Subject: Remote-controlled bomb disposal robot

Hello,

We are the technical section of a regional police bomb squad. Today an officer in a suit walks up to most suspect packages. We want a four-wheeled bomb disposal robot with an arm and a gripper to go instead. With the neighbouring forces we would take six a year.

It must pick up 6 kg one metre beyond its front wheels, reach a shelf 1.6 m up, and open its grip to 130 mm. If the power or the radio link fails, it must stop within half a second, the arm must stay where it is with its load, and the firing line to our disruptor must go dead. The operator needs to see the gripper and the ground ahead, with an overview from 1 m up.

It works indoors and out. It may be 650 mm wide at most, must turn round in a 1.3 m corridor with the arm folded, climb our van's 25 degree ramp, clear 90 mm of rubble and do 3 km/h on the flat. It will see rain and mud, and we hose it down. One charge must last four hours at our average draw of 230 W, on 24 V, and the battery must be changed on the spot without tools. The limit for our loading gear is 115 kg. In the van it may stand 950 mm high, with anything tall taken off.

Our gas detector and radiation meter ride on top, each on two M5 screws 120 mm apart. Our tether spools are 160 mm across and 58 mm wide, with a 28 mm bore and a driving flat 12 mm from its centre.

We can pay about €70,000 a machine. Your shop works in plate and bar and cuts only plain gears, and at six a year nobody will pay for moulds or dies.

Regards,
Head of the technical section

---

**What the corridor and the reach decide**

Turning round in 1.3 m means turning on the spot, so steered wheels are out. I drive all four wheels and skid them round. With 380 mm scooter tyres, a 650 mm wheelbase and a 500 mm track, the machine is 1,030 mm long and 575 mm wide over the tyres, or 580 over the wheel nuts. The corners sweep a circle of about 1,180 mm.

The arm needs 6 kg one metre ahead of the front tyres. I choose links of 625 mm to the elbow, 445 along and 151 aside to the wrist, and 248 to the grip. In line they give 625 + 470 + 248 = 1,343 mm. With the turret in the middle of the hull, the grip would end about 850 mm ahead of the tyres. Over the front axle it ends 1,173 mm ahead, so that is where the turret goes.

This raises the question of tipping. About the front axle, payload and arm pull with about 17 kg m. The battery box (16 kg at 0.60 m) and the rear wheels with their drives (16 kg at 0.62 m) alone hold over 19. With the arm out sideways it is about 13 against 23. The battery therefore belongs at the very rear.

Those sums are for level ground: sideways they leave 10 kg m on 110 kg, or 91 mm, so across a 25 degree slope, with the loaded arm out downhill, the robot topples, as its centre of gravity is more than 91 / tan 25° = 195 mm up. So a two-axis tilt sensor sits on the electronics tray, and past 5 degrees the computer stops the wheels until the arm is folded, and keeps it folded there. At 5 degrees the robot would topple sideways only with its centre of gravity 91 / tan 5° = 1,040 mm up, and the hull ends at 432. Ahead, the floor, sides, top deck and rear frame add 5.7 kg m to the 19, which leaves 7.7, or 70 mm, so there it would take 800 mm. That holds while it stands or rolls steadily. In a hard stop at a friction of 0.7, with the loaded arm out ahead, it tips if its centre of gravity is more than 70 / 0.7 = 100 mm up, and even the floor lies at 105. So whenever the arm is not folded, the computer caps the speed at 0.5 km/h, from which a dead stop can lift the centre of gravity by at most 0.14² / (2 × 9.81) m = 1.0 mm. Toppling down a 5 degree slope takes 1.2 mm, even with the centre of gravity at 432. The price is that the robot only creeps with the arm out, and that the arm cannot work on steeper ground, nor with one side on 90 mm of rubble, which tilts the robot 10 degrees. Whether it stays upright if a wheel drops off a kerb with the arm out, before the wheels have stopped, is to be tested.

**Hull, battery and wheels**

Four hours at 230 W is 920 Wh. Lead-acid, used to about half its charge, would weigh nearly 50 kg and break the mass limit. Two lithium iron phosphate blocks of 12.8 V and 42 Ah give 1,075 Wh and weigh 10.8 kg. They sit in a box that slides in from the rear on acetal rails, meets a floating blind-mate connector and is held by six star knobs, so no tool is needed.

The box is 202 mm wide and the hull 360 inside, which leaves 79 mm on each side. A right-angle gearmotor 68 mm wide lies in that gap at each rear wheel, and beside the electronics tray at each front one. One motor a side with chains would save two motors, but it adds tensioners and chain runs in the same gap.

With the weight shared evenly, a wheel cannot ask for more torque than its tyre can grip: 255 N × 0.7 × 0.19 m = 34 N m. The drives are rated at 36 and peak at 60. The ramp needs 110 kg × 9.81 × sin 25° = 456 N, and the four wheels give 758 N. While skidding, the outer of the two 6005 bearings carries about 1.9 kN.

The hull is laser-cut 5052 plate, screwed edge to face on sealant. At six a year that needs a drilling jig and no forming tool. The fenders are folded sheet, three of the four with a 20 mm grid of M5 clearance holes. Tyres, rims and spokes are bought, and the discs, hubs, axles and axle housings are turned.

**An arm that stays put**

The arm must hold its load without power. Linear actuators lock, but the shoulder has to swing 190 degrees, from below level to folded back over the hull, and a single actuator cannot do that. Precision strain-wave gears would need brakes and much of the budget. I use single-start worms whose pitch diameter is 12 modules. Their lead angle is under 5 degrees, so they lock themselves. The price is an efficiency near 0.45 and slow joints. The shop cuts only plain gears, so the throated bronze wheels are bought. The plain spur pair in the wrist roll is made in house.

Torque needed, with 6 kg at full reach, against the rating:

- Turret: 171 × sin 25° = 72 N m with the arm out across the ramp, which the tilt sensor prevents; it gives 161. A crossed-roller ring carries the arm's moment.
- Shoulder: the payload takes 79 N m and the arm's own weight brings it to an estimated 168; it gives 14.4 × 38 × 0.45 × 0.95 = 234. At the 300 N m peak the worm pushes with 6.3 kN, which loads the two 6 mm dowels in its bearing block to 112 MPa. They are soft ones to ISO 2338, so that must be checked against their steel, or hardened ones to ISO 8734 fitted.
- Elbow: about 67 N m; it gives 107.
- Wrist pitch: about 17 N m; it gives 28. A cone clutch, set to slip near 45, protects the teeth from a knock.
- Roll: 6 kg held 100 mm off the axis takes 6 N m; it gives 12, and has a spring brake.
- Jaws: the screw pulls 2.8 kN, which leaves about 310 N at each jaw. At a friction of 0.3 that holds 186 N, against 59 N of payload.

The shoulder motor is 190 mm long. In line with its worm, its tail would swing more than 280 mm from the turret axis, and the camera on the front fender begins at 170. So the motor stands in the right-hand cover, and a toothed belt crosses to the worm in the left. The belt's peak pull is 930 N and it is rated for 1,100, which leaves 170 N for the tension of its slack side. Whether that keeps the teeth from jumping is to be worked out; if not, the motor's current limit must come down.

The upper arm is milled hollow from 6061 plate, 38 mm thick and 114 deep. Bending stresses it to only about 5 MPa. Its depth comes from the elbow's worm, 47 mm from the joint axis, which lies inside with its motor. A welded box would still need its bearing seats milled afterwards. The forearm is 70 mm square tube with 3 mm walls, and the wrist hangs beside it, so it can pitch through 240 degrees.

The shoulder covers, cable pods, belt guard and grease pan are hollow shapes that plate cannot give. They are printed in PA12, which needs no mould.

**Eyes, leads and the dead man's side**

Two pan-tilt cameras stand on telescopic masts, made of 35 and 30 mm tube with bicycle seat-post clamps. A third sits on the front left fender beside a fixed one, and a bullet camera watches the jaws. Cameras, radio, computer, wheel controllers and gearmotors are all bought.

The arm's harness rises through the 20 mm bore of the turret shaft and a sealed dock connector. It then loops over shoulder and elbow in 28 mm corrugated conduit. The leads of the roll and jaw motors pass through the wrist's hollow shaft, and the jaws' through a slip ring as well. The gripper camera's lead runs outside, in coils.

A watchdog drops the main contactor 0.22 s after the computer's last pulse. The spring brakes then close, the worms hold, and the firing line loses its supply. The key only permits arming. Computer and video stay live.

**Building and servicing it**

Hull plates come first, then axle units, electronics tray, and the front deck with its finished turret drive. Arm and gripper are built on the bench. The cheeks are dowelled to the yoke base on the robot, with holes reamed through both pieces. The drives' fuses are under a hatch in the front deck. The elbow's driver has its own hatch, the wrist's lifts out with its cover, and the tray, unscrewed from below, slides out at the front once the front plate is off. Four M8 screws free the arm, but the front two can be reached only with the arm laid back.

**Check against the brief**

- 6 kg at 1 m ahead: met, 1,173 mm at shoulder height and about 1,090 on the floor. Shelf at 1.6 m: met at its front edge, up to 545 mm ahead of the tyres, but only with the gripper tilted upward.
- Grip of 130 mm: met, about 150 at the tips.
- Width 650: met, 580. Corridor 1.3 m: met, 1,180 if it turns about its middle; how far it wanders while skidding is to be tested. Rubble 90 mm: met, 103 under the screw heads.
- 3 km/h: met, 3.6 at rated speed, with the arm folded. Ramp: met on drive force, with the arm folded; the grip of wet tyres is to be tested.
- Four hours: met on paper with 14% in hand. A cold or aged battery is to be tested.
- Battery change without tools: met.
- 115 kg: 104 by estimate, to be weighed.
- Van height 950: met at 779 mm, or about 850 with the elbow's conduit left free. The upper masts and the whip's rod must come off first.
- Overview from 1 m: met, 1,106 mm. Gripper and ground ahead have a camera each; the views are to be tested.
- Stop within 0.5 s: the contactor drops 0.22 s after the computer's last pulse; how soon the computer notices a lost link, and stopping on the ramp, are to be tested. Down the ramp at 3.6 km/h it would be missed: at a friction of 0.7 the tyres slow it by (0.7 × cos 25° − sin 25°) × 9.81 = 2.1 m/s², which takes another 0.48 s, 0.70 in all, and the robot could run on towards someone. So past 5 degrees on the tilt sensor the computer caps the speed at 1 km/h, from which the tyres take 0.28 / 2.1 = 0.13 s, 0.35 in all. Just under 5 degrees, at full speed with the arm folded, they take 1.0 / 6.0 = 0.17 s, 0.39 in all. That leaves 0.11 s for the computer to notice a lost link and for the brakes to close, which is to be measured, as is a link lost just over the ramp's edge, while the robot is still slowing to the cap. Arm held with its load: met for turret, shoulder, elbow and roll, which have brakes; wrist pitch and jaws rely on worm and screw alone, to be tested under vibration. Firing line dead: met, as it is fed through the contactor.
- Rain and hosing: to be tested.
- Detectors and spools: met, but a 160 mm spool needs the whip's rod out.
- €70,000: not costed. Stock tyres, rims, gearmotors and cameras, plate construction, and printed instead of moulded covers serve it.

Two weak spots I accept. The joints are slow, 10 degrees a second at the shoulder. All drives at peak would take about 128 A through a 125 A fuse, which bears so small an excess for the seconds that it lasts. One stays open: the front fenders clear the tyres by only 9 mm at the crown and about 5 at the outer lip, so mud may pack there; their posts, and the screws through them, must be made longer, as far as the arm's conduit above them leaves room. The gearmotor lengths must be checked against data sheets before the covers, the upper arm and the wrist box are made, as each leaves its motor little room.

design.py (build123d, millimetres) builds the pieces and their assembly, and ends with product, the parts list, where each made piece names the folder of its shop programs. Its other words: bodies: what moves as one, the first standing still; joins: how the copies of a body hold; joints: a tree, each at 0 in the pose drawn; stops: copies that meet at the end of a range; loops: pins that close a linkage; couples: gears, screws, belts and cables; rolls: how it runs on the floor; cables: drawn only; order: each copy with the way it comes from, and how far; show: about six seconds of the product at work; along: threaded on before the wire is fixed; yearly: how many are made in a year; spec: the ratings, loads, sizes and flows of such a product; drives: what moves each axis; tools: tool points with their payload; tolerances: datums, sizes and fits that matter, by piece. Part 1 of 7:

FILE: design.py
"""Four-wheeled bomb disposal robot: platform, battery box and a five-joint arm with a gripper. x is to the right, y forward, z up."""

import math
from dataclasses import dataclass, replace
from functools import cache

from build123d import *


RIGHT, LEFT, AHEAD, BACK, UP, DOWN = Vector(1, 0, 0), Vector(-1, 0, 0), Vector(0, 1, 0), Vector(0, -1, 0), Vector(0, 0, 1), Vector(0, 0, -1)
HERE, CUT, BOTH = Location(), Mode.SUBTRACT, (-1, 1)
PITCH = {2.5: 0.45, 3: 0.5, 4: 0.7, 5: 0.8, 6: 1, 8: 1.25, 10: 1.5, 12: 1.75}
CLEARANCE = {2.5: 2.9, 3: 3.4, 4: 4.5, 5: 5.5, 6: 6.6, 8: 9, 10: 11}
CAP, BUTTON, SUNK, HEX, SPOKE = "ISO4762", "ISO7380", "ISO10642", "ISO4017", "spoke"
SLIP, RUNNING, TIGHT, DRIVEN, LEAD_IN = 0.04, 0.05, 0.012, 0.02, 0.5  # play of a pilot, taken off the shaft, and of an eye on a dowel; grip of a bearing and of a dowel; chamfer of a seat


def sin(degrees):
    return math.sin(math.radians(degrees))


def cos(degrees):
    return math.cos(math.radians(degrees))


def ring_of(circle, count, z=0, first=0):
    """Points at even steps on a circle of that diameter about the z axis."""
    return [(circle / 2 * cos(first + k * 360 / count), circle / 2 * sin(first + k * 360 / count), z) for k in range(count)]


def facing(point, way, x_dir=None):
    """The place at that point whose z axis points that way."""
    return Location(Plane(origin=point, z_dir=way, x_dir=x_dir))


def spot(frame, point):
    return (frame * Pos(point)).position


def aim(frame, way):
    return spot(frame, way) - frame.position


@dataclass(frozen=True)
class Screws:
    """Like screws: where their heads bear, and the way that their shanks point."""

    kind: str
    size: float
    length: float
    seats: list
    way: Vector

    def at(self, frame):
        return replace(self, seats=[spot(frame, seat) for seat in self.seats], way=aim(frame, self.way))

    @property
    def name(self):
        return {CAP: "Cap screw", BUTTON: "Button screw", SUNK: "Countersunk screw", HEX: "Hexagon bolt", SPOKE: "Spoke"}[self.kind] + f" M{self.size}x{self.length}"


@dataclass(frozen=True)
class Bearing:
    code: str
    bore: float
    outside: float
    width: float
    grams: int = 0  # given for those that are not plain stock ball bearings

    @property
    def journal(self):
        return self.bore + (TIGHT if self.bore > 12 else 0.01)

    @property
    def bonded(self):
        """A journal that slides in on retaining compound, where a press would bear on a gearhead."""
        return self.bore - 0.02

    @property
    def seat(self):
        return self.outside - TIGHT


@dataclass(frozen=True)
class Gearmotor:
    """A 24 V motor with planetary gearhead and encoder, all in its length, as is a brake; its face is at z = 0 and its shaft points up. torque, peak (N m, at the driver's current limit) and rpm are the gearhead's."""

    name: str
    d: float
    length: float
    shaft: float
    reach: float
    pilot: float
    circle: float
    screws: int
    grams: int
    watts: int
    ratio: int
    torque: float
    peak: float
    rpm: int
    brake: bool = False


@dataclass(frozen=True)
class WormSet:
    """A single-start worm of 12 modules pitch diameter, which locks itself, with its wheel. span, stub_span and motor_at: from its middle to each bearing, its driven end and the motor's face."""

    module: float
    teeth: int
    face: float
    span: float
    stub: float
    stub_span: tuple
    motor_at: float
    bearing: Bearing
    motor: Gearmotor

    @property
    def centres(self):
        return self.module * (self.teeth + WORM_Q) / 2

    @property
    def lead(self):
        return math.pi * self.module

    @property
    def wheel_d(self):
        return self.module * (self.teeth + 3)

    @property
    def journal_end(self):
        return min(self.stub_span[0], self.span + self.bearing.width + 6)


# Hull
HULL_X, HULL_Y, FLOOR_Z, DECK_Z, ROOF_Z = 188, 450, 105, 337, 432
FLOOR_T, SIDE_T, FRAME_T, DECK_T, FLANK_T = 3, 8, 10, 8, 4
INSIDE_X, INSIDE_Z, DECK_UNDER, ROOF_UNDER = HULL_X - SIDE_T, FLOOR_Z + FLOOR_T, DECK_Z - DECK_T, ROOF_Z - DECK_T
STEP_Y = -30  # the battery tunnel ends here, and the front deck begins
FRAME_YS = (-HULL_Y + FRAME_T / 2, STEP_Y - FRAME_T / 2, HULL_Y - FRAME_T / 2)
FLANK_Z, FLANK_ANGLE, FLANK_W, ROOF_X = 340, 50, 120, 107.5
TUNNEL_Y, TUNNEL_L = (STEP_Y - HULL_Y) / 2, STEP_Y + HULL_Y
HATCH_X, HATCH_Z = 108, (113, 400)
HARNESS_X, HARNESS_Z, HARNESS_D = 146, 285, 40  # ways through the bulkhead
FLANK_GLANDS = ((-398, 95), (-110, 95))  # along the hull, and down the slope
FRAME_HOLES = ((146, 328), (168, 296))  # for accessories, in the rear frame
HULL_BREATHER = (0, HULL_Y, 300)  # the sealed hull breathes through the front plate
BAY_X, BAY_Y, BAY_RIM, BAY_LID_Z = 68, (-8, 108), 14, (DECK_Z + 1, DECK_Z + 4)  # the hatch over the fuse block

# Fenders and side panels
SHEET_T, GRID, GRID_D = 2.5, 20, 5.5  # the accessory grid takes M5
FENDER_Z, FENDER_X, FENDER_Y, FENDER_SKIRT_X = 428, (140, 269), (-480, 43), 171
BRACKET_YS = (-433, -363, -70)
WING_Z, WING_X, WING_Y, WING_T = 392, (167, 269), (88, 478), 3  # the front fenders
POST_X, POST_YS, POST_D = 175, (110, 215, 428), 16
PANEL_X, PANEL_Y, PANEL_Z, PANEL_POSTS_Y, PANEL_KNOB_Z, PANEL_SCREW_Z = 199, 165, (118, 305), 100, 155, 275

# Wheels; an axle's own z runs outward from the hull's side
WHEELBASE, TRACK, TYRE_D, TYRE_W, TREAD_ROWS = 650, 500, 380, 75, 40
RIM_D, BEAD_D, WELL_D, RIM_W = 274, 253, 238, 56
SPOKES, SPOKE_LEAN, DISC_D, STUD_CIRCLE, WHEEL_PILOT = 18, 15, 184, 100, 50  # spokes in each of two rows
WHEEL_MID = TRACK / 2 - HULL_X
STUD_SEAT, SPOKE_SKEW, DISC_BACK, VALVE_R = 10.5, 15, WHEEL_MID - 17, 105
AXLE_BEARING = Bearing("6005", 25, 47, 12)
AXLE_SPIGOT, AXLE_SEATS, HOUSING_END, HUB_FACE = 58, (-7, 19), 38, 72
DRIVE_STUB, DRIVE_W, DRIVE_BOX, DRIVE_L = 20, 68, 88, 250

# Battery box
FACE_Y, FACE_T, FACE_X = -HULL_Y - 6, 5, 131
GASKET_T, GASKET_GAP, PAD_T, PAD_GAP = 1.5, 1, 6, 4  # closed-cell sponge as cut and as fitted; gaskets and pads are squeezed by a third
KNOB_X, KNOB_ZS = 137, (153, 258, 363)
HANDLE_ZS, HANDLE_HOLES = (185, 389), 117
LIT_BUTTON, CHARGE_LAMP = (-60, 351), (-28, 351)
CELL = (197, 165, 170)
BOX_X, BOX_Z, BOX_SEAM, BOX_T, BOX_END_T = 99, (118, 378), 200, 2, 8  # inside the tray
BOX_Y = (FACE_Y + FACE_T, FACE_Y + FACE_T + 2 * (BOX_END_T + CELL[1]) + PAD_GAP)
CELL_YS, CELL_TOP = [BOX_Y[0] + BOX_END_T + (k + 0.5) * CELL[1] + k * PAD_GAP for k in range(2)], BOX_Z[0] + CELL[2] + 8
CLAMP_Z, PLUG_Z, RAIL_X, RAIL_Y = BOX_Z[0] + CELL[2] + PAD_GAP + 6, 316, 80, (-436, -96)
GUIDE_X, GUIDE_Y = BOX_X + BOX_T + 0.5, -205
RUBBER_L, FLOAT_X, FLOAT_Z, NOSE, CONTACT_X, CONTACT_D = 15, 38, 9, (22, 10), 10, 8  # the receptacle floats on four rubber mounts
RECEPTACLE_Y = STEP_Y - FRAME_T - RUBBER_L
NOSE_Y = RECEPTACLE_Y - 9  # the plug ends 1 mm short of the receptacle's floor
SOCKET_X, SOCKET_Z, SOCKET_T = -161, 313, 4

# Masts and cameras
MAST_X, MAST_Y, FOOT_SIZE, FOOT_T = 205, -398, (98, 92), 6
COLLAR_LUG, COLLAR_BOLT_Y, COLLAR_TURNS = 8, -26, (-15, 67)
LOWER_D, UPPER_D, COLLAR_Z, UPPER_Z, HEAD_Z, MAST_TOP = 35, 30, (752, 770), 630, 915, 990
MAST_WAY = 45  # where the camera's lead leaves the tube
MAST_WEEP = FOOT_T + 6  # rain that comes in by the slit drains just over the weld
MAST_DROP = HEAD_Z - COLLAR_Z[1]  # lowered, the head rests on the collar, and the upper tube ends 12 mm above that way
CAMERA_D, PAN_Z, TILT_Z, CAMERA_TILT, CAMERA_PANS = 102, 28, 116, -25, (-6, 10, -9)
CAMERA_TURNS, CAMERA_NOTCH, HEAD_SCREW_TURN, MAST_SLIT = (0, -42, -120), 205, -30, (2, 28)
LOW_CAMERA, LOW_CAMERA_T = (-216, 268), 12
LAMP_X, LAMP_Y, LAMP_Z, LAMP_W = 240, (402, 470), 424, 60  # the fixed camera on the left
LAMP_WAY, LOW_CAMERA_WAY = (197, 345), (-198, 256)
JUNCTION_BOX, STOP_BUTTON = (-186, 165), (-112, 40)
ARMING_SWITCH = (112, 40)
GAS_METER, SURVEY_METER, GAS_METER_H = (-210, -70), (210, -90), 34

# Radio box and tether reel
RADIO_X, RADIO_Y, RADIO_TOP, RADIO_T = (-57, 86), (-432, -322), 527, 2
WHIP, WHIP_TOP, DOME = (63, -365), 1035, (2, -368)
REEL_Y, REEL_Z, REEL_CENTRES, REEL_W = -406, 640, 150, 56
REEL_FOOT_X, COLUMN_X, REEL_BLOCK_X, REEL_BASE_Z, REEL_BELT_X = -107, (-94, -78), -116, 446, -70.5
COLUMN_HOLE_ZS, COLUMN_SCREW_ZS = (490, 535, 579), (594, 620, 644)  # in its back
REEL_BEARING, SPINDLE_SEAT, SPINDLE_BORE, SPOOL_SOCKET = Bearing("6001", 12, 28, 8), 16, 7, (14, 0, -46)
REEL_MOTOR_X, REEL_SLACK = RADIO_X[0] - 3, 4  # the motor slides up so far to let the belt on
BELT_PITCH, BELT_T, REEL_TEETH, SHOULDER_TEETH = 5, 1.8, 20, 25  # HTD 5M belts, and their pulleys' teeth

TURRET_Y, SHOULDER_Y, SHOULDER_Z = WHEELBASE / 2, 345, 463
UPPER_ARM_L, FOREARM_L, FOREARM_OFFSET, WRIST_OFFSET, ROLL_X, GRIP_L = 625, 445, 142, 151, -85, 248
UPPER_ARM_ANGLE, FOREARM_ANGLE, GRIPPER_LEAN = 52, -83, -10

# Arm drives
WORM_Q, WORM_TURNS, BACKLASH, FLAT = 12, 5, 0.12, 0.4  # backlash in modules; a shaft's flat lies 0.4 d from its axis
MOTOR_42 = Gearmotor("Gearmotor 42", 42, 190, 12, 30, 20, 32, 4, 1150, watts=150, ratio=74, torque=9.4, peak=11, rpm=93, brake=True)
MOTOR_32 = Gearmotor("Gearmotor 32", 32, 145, 8, 22, 14, 24, 4, 560, watts=80, ratio=103, torque=6.8, peak=8.5, rpm=70, brake=True)
MOTOR_26 = Gearmotor("Gearmotor 26", 26, 95, 6, 16, 10, 19, 2, 290, watts=40, ratio=84, torque=2.6, peak=3.3, rpm=89)
MOTOR_22 = Gearmotor("Gearmotor 22", 22, 90, 6, 16, 8, 16, 2, 175, watts=20, ratio=157, torque=2.5, peak=3.3, rpm=48)
SLOW_42 = replace(MOTOR_42, name="Shoulder gearmotor", ratio=113, torque=14.4, peak=18.5, rpm=61)
SLOW_22 = replace(MOTOR_22, name="Roll gearmotor", length=110, grams=215, ratio=231, torque=3.5, peak=4.2, rpm=32, brake=True)
WORM_EFFICIENCY, BELT_EFFICIENCY, SPUR_EFFICIENCY, SCREW_EFFICIENCY = 0.45, 0.95, 0.9, 0.27
LARGE = WormSet(2.5, 38, 20, 46, 12, (63, 83), 114, Bearing("7202", 15, 35, 11, 45), MOTOR_42)
LONG = replace(LARGE, stub_span=(99, 119))  # the shoulder's worm reaches back to its belt
MEDIUM = WormSet(2, 35, 18, 33, 8, (46, 59), 82, Bearing("7000", 10, 26, 8, 20), MOTOR_32)
SMALL = WormSet(1.5, 24, 14, 20, 8, (27, 39), 56, Bearing("7900", 10, 22, 6, 10), MOTOR_26)
PILLOW_H, PILLOW_SPAN, PILLOW_SCREWS, PILLOW_FOOT, MOUNT_T, SHIM_T = 22, (-6, 16), 25, 34, 10, 1
SHOE_H, SHOE_T, SHOE_OUT, SHOE_SCREW = 17, 12, 16.5, 20.5
MAIN_SHAFT, LARGE_HUB, MEDIUM_HUB = 30, 52, 34
LARGE_MAGNET, MEDIUM_MAGNET, SMALL_MAGNET = (LARGE_HUB, 76, 9), (MEDIUM_HUB, 54, 6), (15, 28, 6)  # bore, outside, height; each gives its sensor 40 mT or more all round
ENCODER_GAP = 17  # from a magnet's rim to the middle of its board
SUMP_X, SUMP_Y, SUMP_Z, SUMP_WALL = (-78, 98), (TURRET_Y - 66, TURRET_Y + 66), 276, 2.5

# Turret and shoulder
SLEW_D, SLEW_BORE, SLEW_H, SLEW_Z, SLEW_CIRCLES = 120, 55, 15, DECK_Z - 1, (65, 105)  # RU85: eight M5 through its inner ring, and eight counterbored holes in the outer
SPIGOT_Z, TURRET_DOWELS = SLEW_Z + 7, ring_of(42, 4, SLEW_Z + 7, 45)  # shaft and turntable are dowelled together inside the ring
TABLE_Z, TABLE_D, DOCK_PILOT, DOCK_DOWELS, TURRET_BORE = 362, 126, 30, ((0, -21), (-6, 20)), 20  # the dowels enter before the contacts, and one way round only
DOCK_FOOT_Z, DOCK_MATE_Z = TABLE_Z - 11, TABLE_Z + 2.5  # of the connector between platform and arm
DOCK_WAY_Z, DOCK_WAY = TABLE_Z + 8.5, (20, 9)  # the plug's leads leave sideways, by a slot through base and right cheek
CHEEK_T, YOKE_X, YOKE_Y, YOKE_TOP, YOKE_BASE_TOP = 12, (-31, 26), (200, 455), 526, 378
COVER_X, COVER_WALL, COVER_BEVEL, YOKE_CORNER = (-90, 100), 2.5, (20, 26), 32
EAR, TIE_ROD, VENT_YS = (400, 522), (210, 440), (245, 280, 315)
CHEEK_ROW_Z, CHEEK_SCREW_YS, CHEEK_DOWEL_YS = TABLE_Z + 8, ((236, 268, 313, 344), (236, 268, 344)), ((210, 328), (210, 305))  # left and right
WHEEL_BEARING, SHOULDER_BEARING = Bearing("16009", 45, 75, 10, 170), Bearing("16006", 30, 55, 9, 85)  # left and right
ARM_FLANGE_D, ARM_FLANGE_T, ARM_FLANGE_CIRCLE = 66, 8, 50
BELT_BEARING = Bearing("6804", 20, 32, 7)  # beyond each pulley
BELT_Y, BELT_WINDOW, LEAD_WAY_Z, COVER_WAY, COVER_AIM = 236, (20, 46), 430, (236, 452), 35  # the conduit's elbow swings clear over the front fenders
GUARD_T, GUARD_TOE, GUARD_TOP, SEAM = 3, 12, LEAD_WAY_Z + 6, 0.2  # the belt's guard, and the room for sealant at its ends
PARTITION_YS, PARTITION_Z, PARTITION_T, LEAD_NOTCH_Z = (283, 262), 436, 3, 513  # in the left cover: it steps back round the encoder

# Upper arm: y runs from the shoulder to the elbow
ARM_X, ARM_Z, ARM_END, ARM_FLOOR, ARM_WALL, ARM_LID_T = (-29, 9), (-70, 44), 52, 4, 7, 3
LID_PITCH, LOWER_POD, UPPER_POD, POD_X, POD_SPIGOT_Z = 57, (190, 300), (440, 566), 50, 10
ELBOW_HUB_D, ELBOW_PILOT, ELBOW_SEAT, ELBOW_WHEEL_HUB_X = 62, 46, 22, 14
ELBOW_BEARING, THIN_BEARING = Bearing("6904", 20, 37, 9, 37), Bearing("6806", 30, 42, 7, 26)
CONDUIT_D, HATCH_T, ARM_HATCH, ARM_WINDOW = 28, 2, (108, 68), (88, 56)
FITTING_THREAD, FITTING_BORE, FITTING_L, FITTING_GRIP, BEND_RISE, BEND_L = 24, 18, 22, 18, 25, 48  # of the straight fittings and the elbows
LID_DOWELS = ((571, -29), (UPPER_ARM_L + ARM_END - ARM_WALL / 2, -39))  # they line up the elbow's two bearings
BAY_SPAN, RIB_T, WEEP = (42, 558), 6, (50, -38)  # the driver's dry bay, the rib that shuts the grease out of it, and its drain

# Forearm: y runs from the elbow to the wrist
TUBE, TUBE_WALL, TUBE_X, TUBE_Y, BRACKET_T = 70, 3, (-30, 40), (86, 494), 10
TUBE_PLAY, CAP_T, NUT_PLATE = 0.5, 3, (10, 71, 54)  # what goes into the raw tube clears it by so much a side
FOREARM_WAY, FOREARM_AIM, BREATHER = (205, FOREARM_OFFSET), 120, (25, 118)  # the conduit's elbow on the right wall, and the drain in the end cap
TUBE_MID, TUBE_Z = sum(TUBE_X) / 2, (FOREARM_OFFSET - TUBE / 2, FOREARM_OFFSET + TUBE / 2)
FIRING_BOX_YS, FIRING_BOX, FIRING_PORTS, CAMERA_WAY = (183, 312), (66, 72, 24), ((23, -20, 13), (23, 0, 13)), (27, 235)
WORM_PLANE_X, CASE_X, CASE_Y, CARRIER_T, CARRIER_PILOT = -8, (-27, 13), (FOREARM_L - 52, TUBE_Y[1] + GASKET_GAP), 10, 42
CARRIER_PAD, CARRIER_END_X = (33, 15), -24  # its pad reaches through the tube's wall to the case
WRIST_BEARING, WRIST_BORE, WRIST_PILOT, HATCH_D = Bearing("6903", 17, 30, 7), 9, 20, 36
CONE_X, CONE_D, CONE_ANGLE, CLUTCH_FACE_X, SPRING_GUIDE = (-13, 1), 23, 9, -17.5, 20.2  # the wrist's overload clutch
DISC_SPRING, DISC_FREE, DISC_FITTED = (40, 20.4, 2.25), 3.15, 2.65  # DIN 2093 A 40, which presses with 5 kN at that height
BOARD_COVER_Y, BOARD_COVER_T = (158, 286), 4

# Wrist and gripper: z runs up the roll axis from the wrist axis
WRIST_X, WRIST_Y, WRIST_Z, WRIST_LID_T, WRIST_PLATE_T = 32, (-38, 51), (-48, 42), 3, 6
ROLL_TOP, ROLL_BOTTOM, ROLL_X_HALF, ROLL_FLANGE_Z, ROLL_FLANGE_D = WRIST_Z[0] - WRIST_PLATE_T, -92, 31, -100, 58
ROLL_COVER_Z, ROLL_SEAT, SHELF_T, ROLL_NUT_Z, ROLL_SEAL = -86, -77, 4, -51, (40, 47, 4)  # the gears lie between cover and lower bearing, the motor stands on a shelf over them
BULLET, LID_WAY, BOX_WAY = (-62, 20), (-WRIST_X, 30, -24), (-19, WRIST_Y[1], -24)
ROLL_MODULE, ROLL_TEETH, PINION_TEETH, ROLL_GEAR_Z, PINION_Z = 0.8, 68, 18, (-85.5, -77.5), (-85.5, -77.5)
ROLL_CENTRES = ROLL_MODULE * (ROLL_TEETH + PINION_TEETH) / 2
PINION_BEARING, STAY_Y = Bearing("6700", 10, 15, 4, 2), -30  # under the pinion; the pin that keeps the slip ring's stator from turning
HOME_Z, HOME_Y, HOME_WAY = (ROLL_TOP + ROLL_SEAT) / 2, -17.5, (BOX_WAY[0], WRIST_Y[0], BOX_WAY[2])  # the roll's home switch, and its lead's way into the box
PALM_Z, THRUST_Z, PIVOT_Y, PIVOT_Z, HEEL, LINK_L, SLOT_X, LUG_X = -126, -121, 32, -158, 20, 16, 8.5, 16
THRUST_D, SOCKET_SPAN = 24, (THRUST_Z + 8, ROLL_FLANGE_Z - 0.3)  # the lead screw's bearing and its socket
SCREW_BUSH, GUIDE_W, SHOE_L = 14, 12, 21  # the screw's radial bush; the nut's shoes slide in slots of the palm
FINGER_L, JAW_SWING, TIP_L, TIP_T, HEEL_X, LEAD = 114, 19, 62, 24, 5, 1.5
TIP_LAND, NOTCH_DEPTH, NOTCH_FLANKS = 5, 18, (40, 25)  # the outer flank is steeper than a finger's whole swing, so it hooks behind a pipe at any opening
NUT_Z, NUT_PIN_Y, NUT_T, JAW_STROKE = PIVOT_Z + LINK_L, PIVOT_Y - HEEL, 12, round(HEEL * sin(JAW_SWING) - 0.1, 1)
JAW_STOP_Z, JAW_STOP_T = NUT_Z - NUT_T / 2 - JAW_STROKE, 2.5

# Boards
BOARD_T, BOARD_R, BOARD_HOLE, SPACER_T = 1.6, 2, 2.7, 3
DRIVER, WRIST_DRIVER, POWER, ENCODER = (66, 50), (100, 50), (100, 80), (30, 22)
DRIVER_PLUGS = {"bus in": (-1, 10), "encoder": (-1, -9), "bus out": (1, 10), "motor": (1, -7.5)}  # they open to an end of the board, so far along it
WRIST_PLUGS = {"bus in": (-39, 8), "accessories": (-39, -8), "first socket": (-26, -19), "second socket": (-14, -19), "camera": (0, -19), "encoder": (13, -19), "wrist": (39, 12), "wrist roll": (39, 0), "jaws": (39, -12),
               "home": (10, 3), "brake": (26, -20.6)}
POWER_PLUGS = {"feed": (-34, -32), "stop": (-16, -34), "coil": (-4, -34), "computer": (13, -34), "video": (32, -34), "lamp": (43, -14), "key": (43, -3), "accessories": (43, 12)}
TRAY_Y, TRAY_X, TRAY_Z, TRAY_T = (-15, 425), 102, INSIDE_Z + RUBBER_L, 4
WRIST_LIFT, SHOULDER_LIFT = 4, 12  # sleeves bring the wrist's sensor level with its magnet, and the shoulder driver's plug clear of the shaft's nut

# Frames of the links
AXLES = {f"{end} {side}": facing((s * HULL_X, e * WHEELBASE / 2, TYRE_D / 2), RIGHT * s, AHEAD * -e) for end, e in (("rear", -1), ("front", 1)) for side, s in (("left", -1), ("right", 1))}
FLANKS = [facing((s * HULL_X, TUNNEL_Y, FLANK_Z), (s * sin(FLANK_ANGLE), 0, cos(FLANK_ANGLE)), (-s * cos(FLANK_ANGLE), 0, sin(FLANK_ANGLE))) for s in BOTH]
TURRET = Pos(0, TURRET_Y, 0)
UPPER_ARM = Pos(0, SHOULDER_Y, SHOULDER_Z) * Rot(UPPER_ARM_ANGLE, 0, 0)
FOREARM = Pos(spot(UPPER_ARM, (0, UPPER_ARM_L, 0))) * Rot(FOREARM_ANGLE, 0, 0)
WRIST = Pos(spot(FOREARM, (ROLL_X, FOREARM_L, WRIST_OFFSET))) * Rot(GRIPPER_LEAN, 0, 0)

# Frames of the worm stages, each on its link: z is the wheel's axis, x points to the worm, y to its driven end
TURRET_STAGE = facing((0, TURRET_Y, DECK_UNDER - PILLOW_H), DOWN, RIGHT)
SHOULDER_STAGE = facing((YOKE_X[0] - CHEEK_T - PILLOW_H, SHOULDER_Y, SHOULDER_Z), LEFT, DOWN)
ELBOW_STAGE = facing((WORM_PLANE_X, UPPER_ARM_L, 0), LEFT, DOWN)
WRIST_STAGE = facing((WORM_PLANE_X, FOREARM_L, WRIST_OFFSET), LEFT, DOWN)


def on_worm(worms, y=0, flip=False):
    """A place on the worm's axis in its stage, z toward the driven end or, flipped, away from it."""
    return Pos(worms.centres, y, 0) * Rot(-90, 0, 0) * Rot(0, 180 * flip, 0)


PILLOWS = [on_worm(LARGE, LARGE.span), on_worm(LARGE, -LARGE.span, flip=True)]
SHOES = [on_worm(MEDIUM, MEDIUM.span), on_worm(MEDIUM, -MEDIUM.span) * Rot(180, 0, 0)]
TURRET_MOTOR = TURRET_STAGE * on_worm(LARGE, LARGE.motor_at, flip=True)
SHOULDER_MOTOR = facing((YOKE_X[1] + CHEEK_T + PILLOW_H, BELT_Y + 12 + MOUNT_T, SHOULDER_Z - LARGE.centres), BACK, UP)
ELBOW_MOTOR = ELBOW_STAGE * on_worm(MEDIUM, MEDIUM.motor_at) * Rot(180, 0, 0)
WRIST_MOTOR = WRIST_STAGE * on_worm(SMALL, SMALL.motor_at, flip=True)
ROLL_MOTOR = facing((0, ROLL_CENTRES, ROLL_SEAT + SHELF_T), DOWN, RIGHT)
GRIP_MOTOR = facing((0, 0, ROLL_FLANGE_Z + 4), DOWN, RIGHT)
REEL_MOTOR = facing((REEL_MOTOR_X, REEL_Y, REEL_Z - REEL_CENTRES), LEFT, UP)
BELT_BLOCKS = (SHOULDER_STAGE * on_worm(LARGE, SHOULDER_Y - BELT_Y + 11), SHOULDER_MOTOR * Pos(0, 0, MOUNT_T + 23))  # left and right

# Where the boards' spacers lie; an encoder's x points away from its magnet
TURRET_ENCODER = TURRET_STAGE * Rot(0, 0, 180) * Pos(LARGE_MAGNET[1] / 2 + ENCODER_GAP, 0, -PILLOW_H)
SHOULDER_ENCODER = SHOULDER_STAGE * Rot(0, 0, 130) * Pos(LARGE_MAGNET[1] / 2 + ENCODER_GAP, 0, -PILLOW_H)
ELBOW_ENCODER = ELBOW_STAGE * Rot(0, 0, 90) * Pos(MEDIUM_MAGNET[1] / 2 + ENCODER_GAP, 0, WORM_PLANE_X - ARM_X[1])
WRIST_ENCODER = facing((CASE_X[1] + WRIST_LIFT, FOREARM_L - SMALL_MAGNET[1] / 2 - ENCODER_GAP, WRIST_OFFSET), RIGHT, BACK)
SHOULDER_DRIVER = facing((YOKE_X[1] + CHEEK_T + SHOULDER_LIFT, 280, 470), RIGHT, AHEAD)
ELBOW_DRIVER = facing((ARM_X[0] + ARM_FLOOR, 360, -10), RIGHT, AHEAD)
FOREARM_DRIVER = facing((TUBE_MID, sum(BOARD_COVER_Y) / 2, TUBE_Z[1] + GASKET_GAP), DOWN, AHEAD)
REEL_DRIVER = facing((0, -275, ROOF_UNDER), DOWN, RIGHT)
TRAY_TOP = TRAY_Z + TRAY_T
TURRET_DRIVER, POWER_PLACE = Pos(66, 365, TRAY_TOP) * Rot(0, 0, 90), Pos(-42, 368, TRAY_TOP)

# Bought modules on the tray, on the roof and under it: size, and where they stand
CONTACTOR, FUSE_BLOCK, CONTROLLER, COMPUTER, VIDEO_SWITCH, MODEM = (46, 50, 55), (86, 56, 34), (44, 76, 28), (150, 96, 45), (96, 100, 30), (44, 60, 22)
TILT_SENSOR = (36, 40, 20)
CONTROLLER_XS, CONTROLLER_Y = (-72, -24, 24, 72), 150
MODULES = [("Contactor", CONTACTOR, Pos(-70, 45, TRAY_TOP)), ("Fuse block", FUSE_BLOCK, Pos(0, 45, TRAY_TOP)), ("Computer", COMPUTER, Pos(-25, 262, TRAY_TOP)), ("Tilt sensor", TILT_SENSOR, Pos(75, 248, TRAY_TOP)),
           *[("Wheel controller", CONTROLLER, Pos(x, CONTROLLER_Y, TRAY_TOP)) for x in CONTROLLER_XS]]
MODEM_PLACE, VIDEO_PLACE = Pos(20, -352, ROOF_Z) * Rot(0, 0, 90), facing((0, -170, ROOF_UNDER), DOWN, RIGHT)


# Screws of the platform, in the hull's frame unless another is named
def board_screws(size, lift=0):
    corners = [(size[0] / 2 - 4, y * (size[1] / 2 - 4)) for y in BOTH] + [(4 - size[0] / 2, y * (size[1] / 2 - 4)) for y in BOTH if size != ENCODER]
    return Screws(CAP, 2.5, 8 + lift, [(x, y, SPACER_T + BOARD_T) for x, y in corners], DOWN)


def module_screws(size):
    return Screws(CAP, 4, 8, [(0, y * (size[1] / 2 + 5), 3) for y in BOTH], DOWN)


def motor_screws(motor, wall):
    """Through a wall of that thickness into the gearhead's face, in the motor's frame."""
    size = 4 if motor.d > 40 else 3
    return Screws(SUNK, size, 8 if wall < 5 else 12 if wall < 8 else 16, ring_of(motor.circle, motor.screws, wall, 45 * (motor.screws == 4)), DOWN)


def flank_point(s, y, down, lift=0):
    """A point so far down the slope from the flank cover's upper edge, in the hull's frame."""
    return spot(FLANKS[s > 0], (FLANK_W - down, 0, lift)) + AHEAD * (y - TUNNEL_Y)


def spoke(k):
    """The outer row is radial, and leans out. The inner row leans in as far, and ahead and astern by turns, so that it takes the torque in tension"""
    side, skew = (-1, SPOKE_SKEW * (-1) ** (k // 2)) if k % 2 else (1, 0)
    way = Vector(-cos(SPOKE_LEAN) * cos(skew), cos(SPOKE_LEAN) * sin(skew), side * sin(SPOKE_LEAN))
    return Screws(SPOKE, 4, 40, [(WELL_D / 2 + 1, 0, WHEEL_MID + 2 * side)], way).at(Rot(0, 0, k * 180 / SPOKES))


SIDE_SCREWS = [Screws(BUTTON, 5, 20, [(s * HULL_X, y, z) for y in FRAME_YS for z in (130, 205, 275)], LEFT * s) for s in BOTH]
FLOOR_SCREWS = Screws(BUTTON, 4, 12, [(s * (HULL_X - SIDE_T / 2), y, FLOOR_Z) for s in BOTH for y in (-410, -210, 10, 210, 410)] + [(0, y, FLOOR_Z) for y in FRAME_YS[1:]], UP)
DECK_SCREWS = Screws(BUTTON, 4, 16, [(s * (HULL_X - SIDE_T / 2), y, DECK_Z) for s in BOTH for y in (0, 160, 290, 380)] + [(x, FRAME_YS[2], DECK_Z) for x in (-70, 70)], DOWN)
BAY_SCREWS = Screws(BUTTON, 4, 12, [(s * (BAY_X + BAY_RIM / 2), y, BAY_LID_Z[1]) for s in BOTH for y in (BAY_Y[0] - BAY_RIM / 2, sum(BAY_Y) / 2, BAY_Y[1] + BAY_RIM / 2)], DOWN)
SUMP_SCREWS = Screws(BUTTON, 4, 8, [(x + s * 6, TURRET_Y + y * 45, DECK_UNDER - 3) for x, s in zip(SUMP_X, BOTH) for y in BOTH], UP)
ROOF_SCREWS = Screws(SUNK, 4, 20, [(x, y, ROOF_Z) for x in (-45, 98) for y in FRAME_YS[:1]] + [(x, FRAME_YS[1], ROOF_Z) for x in (-70, 70)], DOWN)
FLANK_SCREWS = [Screws(CAP, 4, 12, [flank_point(s, y, down) for y in FRAME_YS[:2] for down in (18, 100)], -aim(FLANKS[s > 0], UP)) for s in BOTH]
BRACKET_SCREWS = [Screws(BUTTON, 5, 12, [flank_point(s, y, down, -FLANK_T) for y in BRACKET_YS for down in (44, 70)], aim(FLANKS[s > 0], UP)) for s in BOTH]
FOOT_SCREWS = Screws(BUTTON, 4, 16, [(x, y - MAST_Y, FOOT_T) for x in (-15, 15) for y in BRACKET_YS[:2]], DOWN)  # on the mast's foot
MASTS = [Pos(s * MAST_X, MAST_Y, FENDER_Z) for s in BOTH]
FENDER_SCREWS = [Screws(SUNK, 4, 12, [(s * (MAST_X + x), BRACKET_YS[2], FENDER_Z) for x in (-15, 15)], DOWN) for s in BOTH]
POST_SCREWS = [Screws(CAP, 6, 65, [(s * POST_X, y, WING_Z) for y in POST_YS], DOWN) for s in BOTH]
PANEL_SCREWS = [Screws(BUTTON, 6, 20, [(s * (PANEL_X + SHEET_T), y * PANEL_POSTS_Y, PANEL_SCREW_Z) for y in BOTH], LEFT * s) for s in BOTH]
PANEL_KNOBS = [replace(screws, seats=[(x, y, PANEL_KNOB_Z) for x, y, _ in screws.seats]) for screws in PANEL_SCREWS]
RAIL_SCREWS = Screws(BUTTON, 3, 10, [(s * RAIL_X, y, FLOOR_Z) for s in BOTH for y in (RAIL_Y[0] + 30, sum(RAIL_Y) / 2, RAIL_Y[1] - 30)], UP)
GUIDE_SCREWS = Screws(BUTTON, 4, 12, [(s * (GUIDE_X + 10), GUIDE_Y + y * 45, FLOOR_Z) for s in BOTH for y in BOTH], UP)
TRAY_FEET = [(x * (TRAY_X - 10), y, INSIDE_Z) for x in BOTH for y in (TRAY_Y[0] + 10, TRAY_Y[1] - 10)]
FOOT_UNDER_SCREWS = Screws(BUTTON, 4, 8, [(x, y, FLOOR_Z) for x, y, _ in TRAY_FEET], UP)
TRAY_SCREWS = Screws(BUTTON, 4, 8, [(x, y, TRAY_TOP) for x, y, _ in TRAY_FEET], DOWN)
AXLE_SCREWS = Screws(CAP, 6, 25, ring_of(80, 4, 8, 45), DOWN)  # on the axle
STUDS = ring_of(STUD_CIRCLE, 4, HUB_FACE, 45)
AXLE_END_SCREW = Screws(HEX, 8, 20, [(0, 0, 92)], DOWN)
SPOKE_SCREWS = [spoke(k) for k in range(2 * SPOKES)]
KNOBS = Screws(BUTTON, 6, 20, [(s * KNOB_X, FACE_Y, z) for s in BOTH for z in KNOB_ZS], AHEAD)
FACE_SCREWS = Screws(SUNK, 5, 12, [(s * 87.5, FACE_Y, 143 + 74 * k) for s in BOTH for k in range(4)], AHEAD)
HANDLE_SCREWS = Screws(BUTTON, 6, 16, [(s * HANDLE_HOLES / 2, BOX_Y[0], z) for s in BOTH for z in HANDLE_ZS], BACK)
BOX_END_YS = (BOX_Y[0] + BOX_END_T / 2, BOX_Y[1] - BOX_END_T / 2)
BOX_SCREWS = [Screws(BUTTON, 4, 10, [(s * (BOX_X + BOX_T), y, z) for y in BOX_END_YS for z in (135, 185, 235, 345)], LEFT * s) for s in BOTH]
BOX_LID_SCREWS = Screws(BUTTON, 4, 8, [(s * 30, y, BOX_Z[1] + BOX_T) for s in BOTH for y in BOX_END_YS], DOWN)
CLAMP_SCREWS = [Screws(SUNK, 5, 20, [(0, y, CLAMP_Z)], way) for y, way in zip(BOX_Y, (AHEAD, BACK))]
PLUG_SCREWS = Screws(CAP, 4, 16, [(x, BOX_Y[1] - BOX_END_T, PLUG_Z) for x in (-28, 28)], AHEAD)
RECEPTACLE_SCREWS = Screws(CAP, 4, 14, [(x * FLOAT_X, STEP_Y, PLUG_Z + z * FLOAT_Z) for x in BOTH for z in BOTH], BACK)
FLOAT_SCREWS = Screws(BUTTON, 4, 8, [(x, RECEPTACLE_Y - 4, z) for x, _, z in RECEPTACLE_SCREWS.seats], AHEAD)
FUSE_PLACE = facing((-10, BOX_Y[1] - BOX_END_T, 355), BACK, UP)
FUSE = (24, 44, 22)
SOCKET_SCREWS = Screws(SUNK, 3, 10, [(SOCKET_X + 2 + x * 16, -HULL_Y - SOCKET_T, SOCKET_Z + z * 19) for x in BOTH for z in BOTH], AHEAD)
CAMERA_SCREWS = Screws(SUNK, 4, 20, ring_of(76, 3, -12, 90), UP)  # under the camera's base
LOW_CAMERA_PLACE = Pos(*LOW_CAMERA, WING_Z + LOW_CAMERA_T)
LOW_CAMERA_SCREWS = Screws(CAP, 4, 25, ring_of(76, 3, -LOW_CAMERA_T - WING_T, 60), UP)
MAST_HEAD_SCREW = Screws(BUTTON, 5, 10, [(22, 0, HEAD_Z + 45 - FENDER_Z)], LEFT).at(Rot(0, 0, HEAD_SCREW_TURN))  # on the mast
LAMP_FOOT_SCREWS = Screws(BUTTON, 4, 12, [(x, y, WING_Z - WING_T) for x in (-18, 18) for y in (LAMP_Y[0] - 4,)], UP)  # on the lamp's middle line
LAMP_SCREWS = Screws(CAP, 4, 16, [(x, LAMP_Y[0] - 8, LAMP_Z - 14) for x in (-9, 9)], AHEAD)
JUNCTION_SCREWS = Screws(BUTTON, 4, 10, [(JUNCTION_BOX[0], JUNCTION_BOX[1] + y, WING_Z - WING_T) for y in (-22, 22)], UP)
STOP_SCREWS = Screws(BUTTON, 4, 16, [(STOP_BUTTON[0] + x, STOP_BUTTON[1], DECK_UNDER) for x in (-17, 17)], UP)
METER_SCREWS = Screws(BUTTON, 5, 10, [(0, y, -SHEET_T) for y in (-60, 60)], UP)  # under a detector
GRID_SCREWS = Screws(BUTTON, 5, 10, [(-230, -190, FENDER_Z), (-250, -10, FENDER_Z)], DOWN)  # for accessories, beside the gas detector
RADIO_SCREWS = Screws(BUTTON, 4, 8, [(x, y, ROOF_Z + RADIO_T) for x in (-28, 68) for y in (RADIO_Y[0] - 9, RADIO_Y[1] + 9)], DOWN)
REEL_FOOT_SCREWS = Screws(CAP, 5, 16, [(-72, REEL_Y + y, ROOF_UNDER) for y in (-20, 20)], UP)
COLUMN_SCREWS = Screws(SUNK, 5, 25, [(REEL_FOOT_X, REEL_Y + y, z) for y, z in ((-16, 460), (16, 460), (-16, 512))], RIGHT)
REEL_BLOCK_SCREWS = Screws(SUNK, 4, 35, [(REEL_BLOCK_X, REEL_Y + y, REEL_Z - 40) for y in (-15, 15)], RIGHT)
REEL_COVER_SCREWS = Screws(SUNK, 4, 30, [(RADIO_X[0], REEL_Y, REEL_Z - z) for z in (45, 75)], LEFT)
REEL_BRACKET_SCREWS = Screws(CAP, 4, 16, [(COLUMN_X[1] + 8, REEL_Y, REEL_MOTOR.position.Z + z) for z in (40, 56)], LEFT)
COLUMN_BACK_SCREWS = Screws(SUNK, 3, 8, [(sum(COLUMN_X) / 2, REEL_Y - REEL_W / 2, z) for z in COLUMN_SCREW_ZS], AHEAD)  # they blank spare holes
SLIP_RING_SCREWS = Screws(CAP, 3, 12, [(REEL_BLOCK_X - 4, REEL_Y + y, REEL_Z) for y in (-21, 21)], RIGHT)
PLUNGER_PLACE = facing((REEL_FOOT_X, REEL_Y + 20, 512), LEFT)

# Screws of the arm, each in the frame of its link
SLEW_SCREWS = Screws(CAP, 5, 16, ring_of(SLEW_CIRCLES[1], 8, SLEW_Z + 9.5, 22.5), DOWN).at(TURRET)
TABLE_SCREWS = Screws(CAP, 5, 10, ring_of(SLEW_CIRCLES[0], 8, SLEW_Z + SLEW_H + 4), DOWN)  # on the turret's axis; these and the next end in the ring, 3 mm apart
SHAFT_SCREWS = Screws(CAP, 5, 10, ring_of(SLEW_CIRCLES[0], 8, SLEW_Z - 4), UP)
DOCK_SCREWS = Screws(CAP, 8, 16, [(x * 14, y * 37, TABLE_Z + 7) for x in BOTH for y in BOTH], DOWN)  # on the turret's axis
PILLOW_FEET = Screws(CAP, 6, 40, [(x * PILLOW_SCREWS, PILLOW_H - PILLOW_FOOT, 0) for x in BOTH], AHEAD)  # on a pillow block, well inward of the edge over which the worm's thrust would tip it
PILLOW_DOWELS = [(x, y, 10.5) for x, y, _ in PILLOW_FEET.seats]
TURRET_FEET = [PILLOW_FEET.at(TURRET_STAGE * place) for place in PILLOWS]
SHOULDER_FEET = [replace(PILLOW_FEET, length=45).at(SHOULDER_STAGE * place) for place in PILLOWS]
MOUNT_FEET = Screws(CAP, 5, 40, [(x * 27, PILLOW_H - PILLOW_FOOT, MOUNT_T / 2) for x in BOTH], AHEAD)  # on a motor mount
CHEEK_SCREWS = [Screws(SUNK, 6, 25, [(x + s * CHEEK_T, y, CHEEK_ROW_Z) for y in ys], LEFT * s) for x, s, ys in zip(YOKE_X, BOTH, CHEEK_SCREW_YS)]
CHEEK_DOWELS = [[(x + s * CHEEK_T, y, CHEEK_ROW_Z) for y in ys] for x, s, ys in zip(YOKE_X, BOTH, CHEEK_DOWEL_YS)]
GUARD_SCREWS = Screws(BUTTON, 4, 10, [(sum(YOKE_X) / 2 + x * 16, BELT_Y + BELT_WINDOW[0] / 2 + GUARD_T + GUARD_TOE / 2 + 1, YOKE_BASE_TOP + GUARD_T) for x in BOTH], DOWN)
TIE_SCREWS = [Screws(SUNK, 5, 20, [(x + s * CHEEK_T, *TIE_ROD)], LEFT * s) for x, s in zip(YOKE_X, BOTH)]
COVER_SCREWS = [Screws(CAP, 4, 12, [(x + s * (CHEEK_T + 4), y, z) for y, z in ((208, 392), (208, 462), (447, 462), (447, 372))], LEFT * s) for x, s in zip(YOKE_X, BOTH)]
EAR_SCREWS = Screws(BUTTON, 4, 12, [(YOKE_X[0] - CHEEK_T - 4, EAR[0] + y, YOKE_TOP + 7) for y in (-18, 18)], RIGHT)
SHOULDER_AXIS = facing((0, 0, 0), RIGHT, AHEAD)
ARM_FLANGE_SCREWS = Screws(CAP, 6, 20, ring_of(ARM_FLANGE_CIRCLE, 4, ARM_X[1] + ARM_FLANGE_T, 45), DOWN)  # on the shoulder's axis
ARM_FLANGE_DOWELS = ring_of(ARM_FLANGE_CIRCLE, 4, ARM_X[1] + ARM_FLANGE_T)
LID_ROW = [24 + LID_PITCH * k for k in range(11)]
LID_SCREWS = Screws(BUTTON, 3, 10, [(ARM_X[1] + ARM_LID_T, y, z) for y, z in [*[(y, ARM_Z[1] - ARM_WALL / 2) for y in LID_ROW], *zip(LID_ROW, (-46, -61, *[ARM_Z[0] + ARM_WALL / 2] * 9)),
                                                                        (-33, 20), (-33, -20), *[(LID_DOWELS[1][0], z) for z in (-26, -58)]]], LEFT)
ACCESSORY_SCREWS = Screws(SUNK, 3, 8, [(ARM_X[0], y, ARM_Z[1] - 4.5) for y in LID_ROW[1:-1]], RIGHT)  # they blank the holes for accessories
SHOE_SCREWS = Screws(SUNK, 4, 12, [(ARM_X[0], UPPER_ARM_L + y, SHOE_SCREW - MEDIUM.centres + z) for y, z in
                                   ((MEDIUM.span + SHOE_T / 2, 0), (-MEDIUM.span - SHOE_T / 2, 0), (MOUNT_T / 2 - MEDIUM.motor_at, 0), (MOUNT_T / 2 - MEDIUM.motor_at, 14))], RIGHT)
ARM_HATCH_SCREWS = Screws(BUTTON, 3, 6, [(x * 49, y * 20, ARM_X[1] + ARM_LID_T + GASKET_GAP + HATCH_T - ELBOW_DRIVER.position.X) for x in BOTH for y in BOTH], DOWN).at(ELBOW_DRIVER)
ELBOW_AXIS = facing((0, UPPER_ARM_L, 0), RIGHT, DOWN)
HUB_SCREWS = Screws(SUNK, 3, 10, ring_of(54.5, 4, ARM_X[1], 45), UP)  # on the elbow's axis
FLANGE_BOLTS = Screws(HEX, 5, 16, ring_of(45, 8, TUBE_X[1] + BRACKET_T + 6), DOWN)  # on the elbow's axis
ELBOW_END_SCREW = Screws(SUNK, 6, 16, [(0, 0, TUBE_X[0] - BRACKET_T - 4)], UP)
POD_SCREWS = Screws(BUTTON, 4, 12, [(ARM_X[1], y, 4) for span in (LOWER_POD, UPPER_POD) for y in (span[0] + 22, span[1] - 22)], RIGHT)
FORK_SCREWS = [Screws(SUNK, 5, 25, [(x + s * BRACKET_T, y, FOREARM_OFFSET + z) for y in (106, 146) for z in (-18, 18)], LEFT * s) for x, s in zip(TUBE_X, BOTH)]
FIRING_SCREWS = Screws(CAP, 3, 8, [(x * 28, y * 31, 3) for x in BOTH for y in BOTH], DOWN)  # on a firing box
FIRING_PLACES = [facing((TUBE_MID, y, TUBE_Z[0] - GASKET_GAP), DOWN, LEFT) for y in FIRING_BOX_YS]
BOARD_COVER_SCREWS = Screws(BUTTON, 3, 8, [(x * 58, y * 20, -BOARD_COVER_T) for x in BOTH for y in BOTH], UP).at(FOREARM_DRIVER)
CARRIER_SCREWS = Screws(SUNK, 4, 25, [(TUBE_X[0] - CARRIER_T, FOREARM_L + y * 27, WRIST_OFFSET + z * 8) for y in BOTH for z in BOTH], RIGHT)
CASE_SCREWS = Screws(BUTTON, 4, 12, [(TUBE_X[0], FOREARM_L + y * 41, WRIST_OFFSET + z * 9) for y in BOTH for z in BOTH], RIGHT)
MOTOR_PLATE_SCREWS = Screws(CAP, 3, 12, [(WORM_PLANE_X + x * 14, FOREARM_L - SMALL.motor_at, WRIST_OFFSET - SMALL.centres + z * 9) for x in BOTH for z in BOTH], AHEAD)
END_CAP_SCREWS = Screws(BUTTON, 4, 12, [(WORM_PLANE_X, CASE_Y[1] + CAP_T, z) for z in (WRIST_OFFSET - 6, WRIST_OFFSET + 16)], BACK)
PLUG_Y = TUBE_Y[0] - GASKET_GAP
FOREARM_PLUG_SCREWS = Screws(BUTTON, 4, 12, [(TUBE_MID + x * (TUBE / 2 - TUBE_WALL - NUT_PLATE[0] / 2), PLUG_Y - CAP_T, FOREARM_OFFSET + z * 18) for x in BOTH for z in BOTH], AHEAD)
HATCH_SCREWS = Screws(BUTTON, 3, 6, [(TUBE_X[1] + GASKET_GAP + HATCH_T, FOREARM_L + y, WRIST_OFFSET) for y in (-25, 25)], LEFT)
WRIST_SCREWS = Screws(BUTTON, 5, 16, [(WRIST_X - 8, y, z) for y, z, _ in ring_of(44, 4, 0, 45)], RIGHT)
WRIST_LID_SCREWS = Screws(BUTTON, 3, 10, [(-WRIST_X, y, z) for y in (WRIST_Y[0] + 5, WRIST_Y[1] - 5) for z in (WRIST_Z[0] + 5, WRIST_Z[1] - 5)], RIGHT)
ROLL_SCREWS = Screws(CAP, 4, 50, [(x * 20, y, ROLL_BOTTOM) for x in BOTH for y in (WRIST_Y[0] + 11, WRIST_Y[1] - 11)], UP)
PALM_SCREWS = Screws(CAP, 4, 30, [(x * 22, y * 10, PALM_Z + 2) for x in BOTH for y in BOTH], UP)
TIP_SCREWS = Screws(SUNK, 4, 20, [(0, TIP_T + 11 - PIVOT_Y, z - FINGER_L) for z in (8, TIP_L - 10)], BACK)  # on a finger
JAW_STOP_SCREW = Screws(BUTTON, 5, 12, [(0, 0, JAW_STOP_Z - JAW_STOP_T)], UP)
FINGERS = [Rot(0, 0, turn) * Pos(0, PIVOT_Y, PIVOT_Z) * Rot(JAW_SWING, 0, 0) for turn in (0, 180)]
HEEL_PIN = (0, -HEEL * cos(JAW_SWING), HEEL * sin(JAW_SWING))  # on a finger


# ---------------------------------------------------------------- Features. Each works on the part that is being built.
def figure(corners):
    """A flat outline through (u, v) or (u, v, corner radius)."""
    with BuildSketch(mode=Mode.PRIVATE) as sketch:
        Polygon(*[corner[:2] for corner in corners], align=None)
        for u, v, radius in [corner for corner in corners if len(corner) > 2 and corner[2]]:
            fillet(sketch.vertices().sort_by_distance((u, v, 0))[0], radius)
    return sketch.face()


def hexagon(flats, rotation=0):
    with BuildSketch(mode=Mode.PRIVATE) as sketch:
        RegularPolygon(flats / 2, 6, major_radius=False, rotation=rotation)
    return sketch.face()


def slot(middle, length, width):
    """With round ends, along v."""
    with BuildSketch(mode=Mode.PRIVATE) as sketch, Locations((0, middle)):
        SlotOverall(length, width, rotation=90)
    return sketch.face()


def oblong(u, v, radius=0):
    """The corners of a rectangle that spans u and v; a single number spans from minus to plus."""
    (u0, u1), (v0, v1) = [span if isinstance(span, tuple) else (-span, span) for span in (u, v)]
    return [(u0, v0, radius), (u1, v0, radius), (u1, v1, radius), (u0, v1, radius)]


def mirrored(half):
    """The corners of an outline that is symmetric about u = 0."""
    return half + [(-corner[0], *corner[1:]) for corner in reversed(half)]

def slab(outline, axis, span, mode=Mode.ADD):
    """Extrudes an outline over a span of an axis; it is drawn in (y, z), (x, z) or (x, y)."""
    low, high = sorted(span) if isinstance(span, tuple) else (-span, span)
    plane = {"x": Plane.YZ.offset(low), "y": Plane.XZ.offset(-high), "z": Plane.XY.offset(low)}[axis]
    extrude(plane * (figure(outline) if isinstance(outline, list) else outline), high - low, dir=plane.z_dir, mode=mode)


def block(x, y, z, radius=0, mode=Mode.ADD):
    slab(oblong(x, y, radius), "z", z, mode)


def rods(d, starts, way, length, mode=Mode.ADD):
    add([Solid.make_cylinder(d / 2, length, Plane(origin=start, z_dir=way)) for start in starts], mode=mode)


def holes(d, starts, way, depth):
    rods(d, starts, way, depth, CUT)


def cones(d, starts, way, mode=CUT):
    """Countersinks of 90 degrees."""
    add([Solid.make_cone(d / 2, 0.5, d / 2 - 0.5, Plane(origin=start, z_dir=way)) for start in starts], mode=mode)


def seat(d, start, way, depth):
    """A bore for a bearing or a pilot, with its lead-in."""
    holes(d, [start], way, depth)
    add(Solid.make_cone(d / 2 + LEAD_IN, d / 2 - LEAD_IN, 2 * LEAD_IN, Plane(origin=start, z_dir=way)), mode=CUT)


def clear(*sets, counterbore=0):
    """Clearance holes, countersunk or counterbored for the heads."""
    for screws in sets:
        holes(CLEARANCE[screws.size], screws.seats, screws.way, screws.length)
        if screws.kind == SUNK:
            cones(2.25 * screws.size, screws.seats, screws.way)
        if counterbore:
            holes(1.5 * screws.size + 2, screws.seats, -screws.way, counterbore)


def tap(*sets, through=0):
    """Tapped holes: blind, with room under the tip and the core hole drilled on, or through so much further."""
    for screws in sets:
        pitch = PITCH[screws.size]
        holes(screws.size, screws.seats, screws.way, screws.length + (through or 2 * pitch))
        if not through:
            holes(screws.size - pitch, screws.seats, screws.way, screws.length + 4 * pitch)


def turned(*corners, mode=Mode.ADD):
    """Revolves a section about z. Its corners are (diameter, z) or (diameter, z, chamfer)."""
    points = [Vector(d / 2, z) for d, z, *_ in corners]
    outline = []
    for k, (point, corner) in enumerate(zip(points, corners)):
        sides = (points[k - 1], points[(k + 1) % len(points)])
        outline += [point + (side - point).normalized() * corner[2] for side in sides] if len(corner) > 2 else [point]
    revolve(Plane.XZ * figure([(point.X, point.Y) for point in outline]), Axis.Z, mode=mode)


def sleeve(bore, outside, low, high, edge=0.3):
    turned((bore, low, edge), (outside, low, edge), (outside, high, edge), (bore, high, edge))


def flange(start, end, out, thickness, leg, angle=90, inward=DOWN):
    """Bends a leg from the edge start to end of a sheet's inner face; the inner radius is one thickness."""
    start, end, radius = Vector(start), Vector(end), thickness
    at = lambda r, turn: start + inward * radius + (out * sin(turn) - inward * cos(turn)) * r
    straight = (out * cos(angle) + inward * sin(angle)) * leg
    inner, outer = at(radius, angle), at(radius + thickness, angle)
    section = Wire([Edge.make_three_point_arc(start, at(radius, angle / 2), inner), *Wire.make_polygon([inner, inner + straight, outer + straight, outer], close=False).edges(),
                    Edge.make_three_point_arc(outer, at(radius + thickness, angle / 2), at(radius + thickness, 0)), Edge.make_line(at(radius + thickness, 0), start)])
    extrude(Face(section), (end - start).length, dir=end - start)


def key_size(shaft):
    """Width, height and depth in the shaft, to DIN 6885."""
    return (5, 5, 3) if shaft <= 17 else (6, 6, 3.5) if shaft <= 22 else (8, 7, 4)


def keyseat(shaft, middle, length, size=None, sides=(1,)):
    """In a shaft along z, on its +x side or on both."""
    width, _, depth = size or key_size(shaft)
    for s in sides:
        slab(slot(middle, length, width), "x", (s * (shaft / 2 - depth), s * (shaft / 2 + 1)), CUT)


def keyway(shaft, span, size=None, sides=(1,)):
    """In a hub along z, on its +x side or on both."""
    width, height, depth = size or key_size(shaft)
    floor = shaft / 2 + height - depth + 0.3
    block((-floor * (-1 in sides), floor), width / 2, span, mode=CUT)


def flat(shaft, span):
    block((FLAT * shaft, shaft), shaft, span, mode=CUT)


def d_bore(shaft, span):
    """The bore for a shaft with a flat."""
    bore = Solid.make_cylinder(shaft / 2, span[1] - span[0], Plane.XY.offset(span[0]))
    add(bore.split(Plane.YZ.offset(FLAT * shaft), Keep.BOTTOM), mode=CUT)


def teeth(module, count, span):
    """Involute teeth of 20 degrees, with a tooth on +x."""
    pitch, tip, root = module * count / 2, module * (count / 2 + 1), module * (count / 2 - 1.25)
    base = pitch * cos(20)
    involute = lambda r: math.degrees(math.tan(a := math.acos(min(base / r, 1))) - a)
    half = lambda r: (90 - math.degrees(BACKLASH)) / count + involute(pitch) - involute(r)
    flanks = [[(r, side * half(r)) for r in (root, pitch, tip)] for side in BOTH]
    add(Solid.extrude(Face(toothed(count, flanks, span[0])), (0, 0, span[1] - span[0])))


def toothed(count, flanks, z):
    """The outline of a gear at that height. Each of a tooth's two flanks is three points (radius, angle), from root to tip."""
    edges = []
    for k in range(count):
        rise, fall, (following, *_) = [[Vector(r * cos(turn + n * 360 / count), r * sin(turn + n * 360 / count), z) for r, turn in flank] for flank, n in zip((*flanks, flanks[0]), (k, k, k + 1))]
        edges += [Edge.make_three_point_arc(*rise), Edge.make_line(rise[2], fall[2]), Edge.make_three_point_arc(*fall[::-1]), Edge.make_line(fall[0], following)]
    return Wire(edges)


def throated_teeth(worms):
    """The teeth that a hob like the worm leaves, so that they wrap round it and touch it along a line. The worm lies along y, on the +x side."""
    m, pitch, worm_r = worms.module, worms.module * worms.teeth / 2, worms.module * WORM_Q / 2
    hob, slope = worm_r + 1.25 * m, math.tan(math.radians(20))

    def flank_angle(r, z, side):
        cuts = []
        for turn in range(-160, 161):
            x, y = worms.centres - r * cos(turn / 4), r * sin(turn / 4)
            if (reach := math.hypot(x, z)) <= hob + 0.001:
                thread = m * math.atan2(z, x) / 2 + side * (worms.lead / 4 + (reach - worm_r) * slope - BACKLASH * m / 2)
                cuts.append(side * (turn / 4 - math.degrees((y - thread) / pitch)))
        return side * min(cuts)

    sections = []
    for k in range(-2, 3):
        z = k * worms.face / 4
        root, tip = worms.centres - math.sqrt(hob**2 - z**2), worms.wheel_d / 2 - (0 if k % 2 else m / 2)  # throat, lip and chamfer
        sections.append(toothed(worms.teeth, [[(r, flank_angle(r, z, side)) for r in (root, (root + tip) / 2, tip)] for side in BOTH], z))
    add(Solid.make_loft(sections), clean=False)


def worm_thread(module):
    """Five right-hand turns about z = 0, with flanks of 20 degrees; at z = 0 the crest lies on +x."""
    lead, tip, root = math.pi * module, module * (WORM_Q / 2 + 1), module * (WORM_Q / 2 - 1.25)
    half = lambda r: 90 - 360 * (r - module * WORM_Q / 2) * math.tan(math.radians(20)) / lead
    at = lambda r, turn: Vector(-r * cos(turn), -r * sin(turn), -WORM_TURNS * lead / 2)
    flank = lambda side: Edge.make_spline([at(r, side * half(r)) for r in (root + (tip - root) * k / 8 for k in range(9))])
    section = Wire([flank(-1), Edge.make_three_point_arc(at(tip, -half(tip)), at(tip, 0), at(tip, half(tip))), flank(1), Edge.make_three_point_arc(at(root, half(root)), at(root, 180), at(root, -half(root)))])
    turn = Solid.extrude_linear_with_rotation(Face(section), (0, 0, -WORM_TURNS * lead / 2), (0, 0, lead), 360)
    add([turn.moved(Pos(0, 0, k * lead)) for k in range(WORM_TURNS)], clean=False)


def grid(xs, ys, keep_clear=()):
    """The points of the accessory grid, less those near something else."""
    return [(x, y) for x in xs for y in ys if all(math.hypot(x - u, y - v) > reach for u, v, reach in keep_clear)]
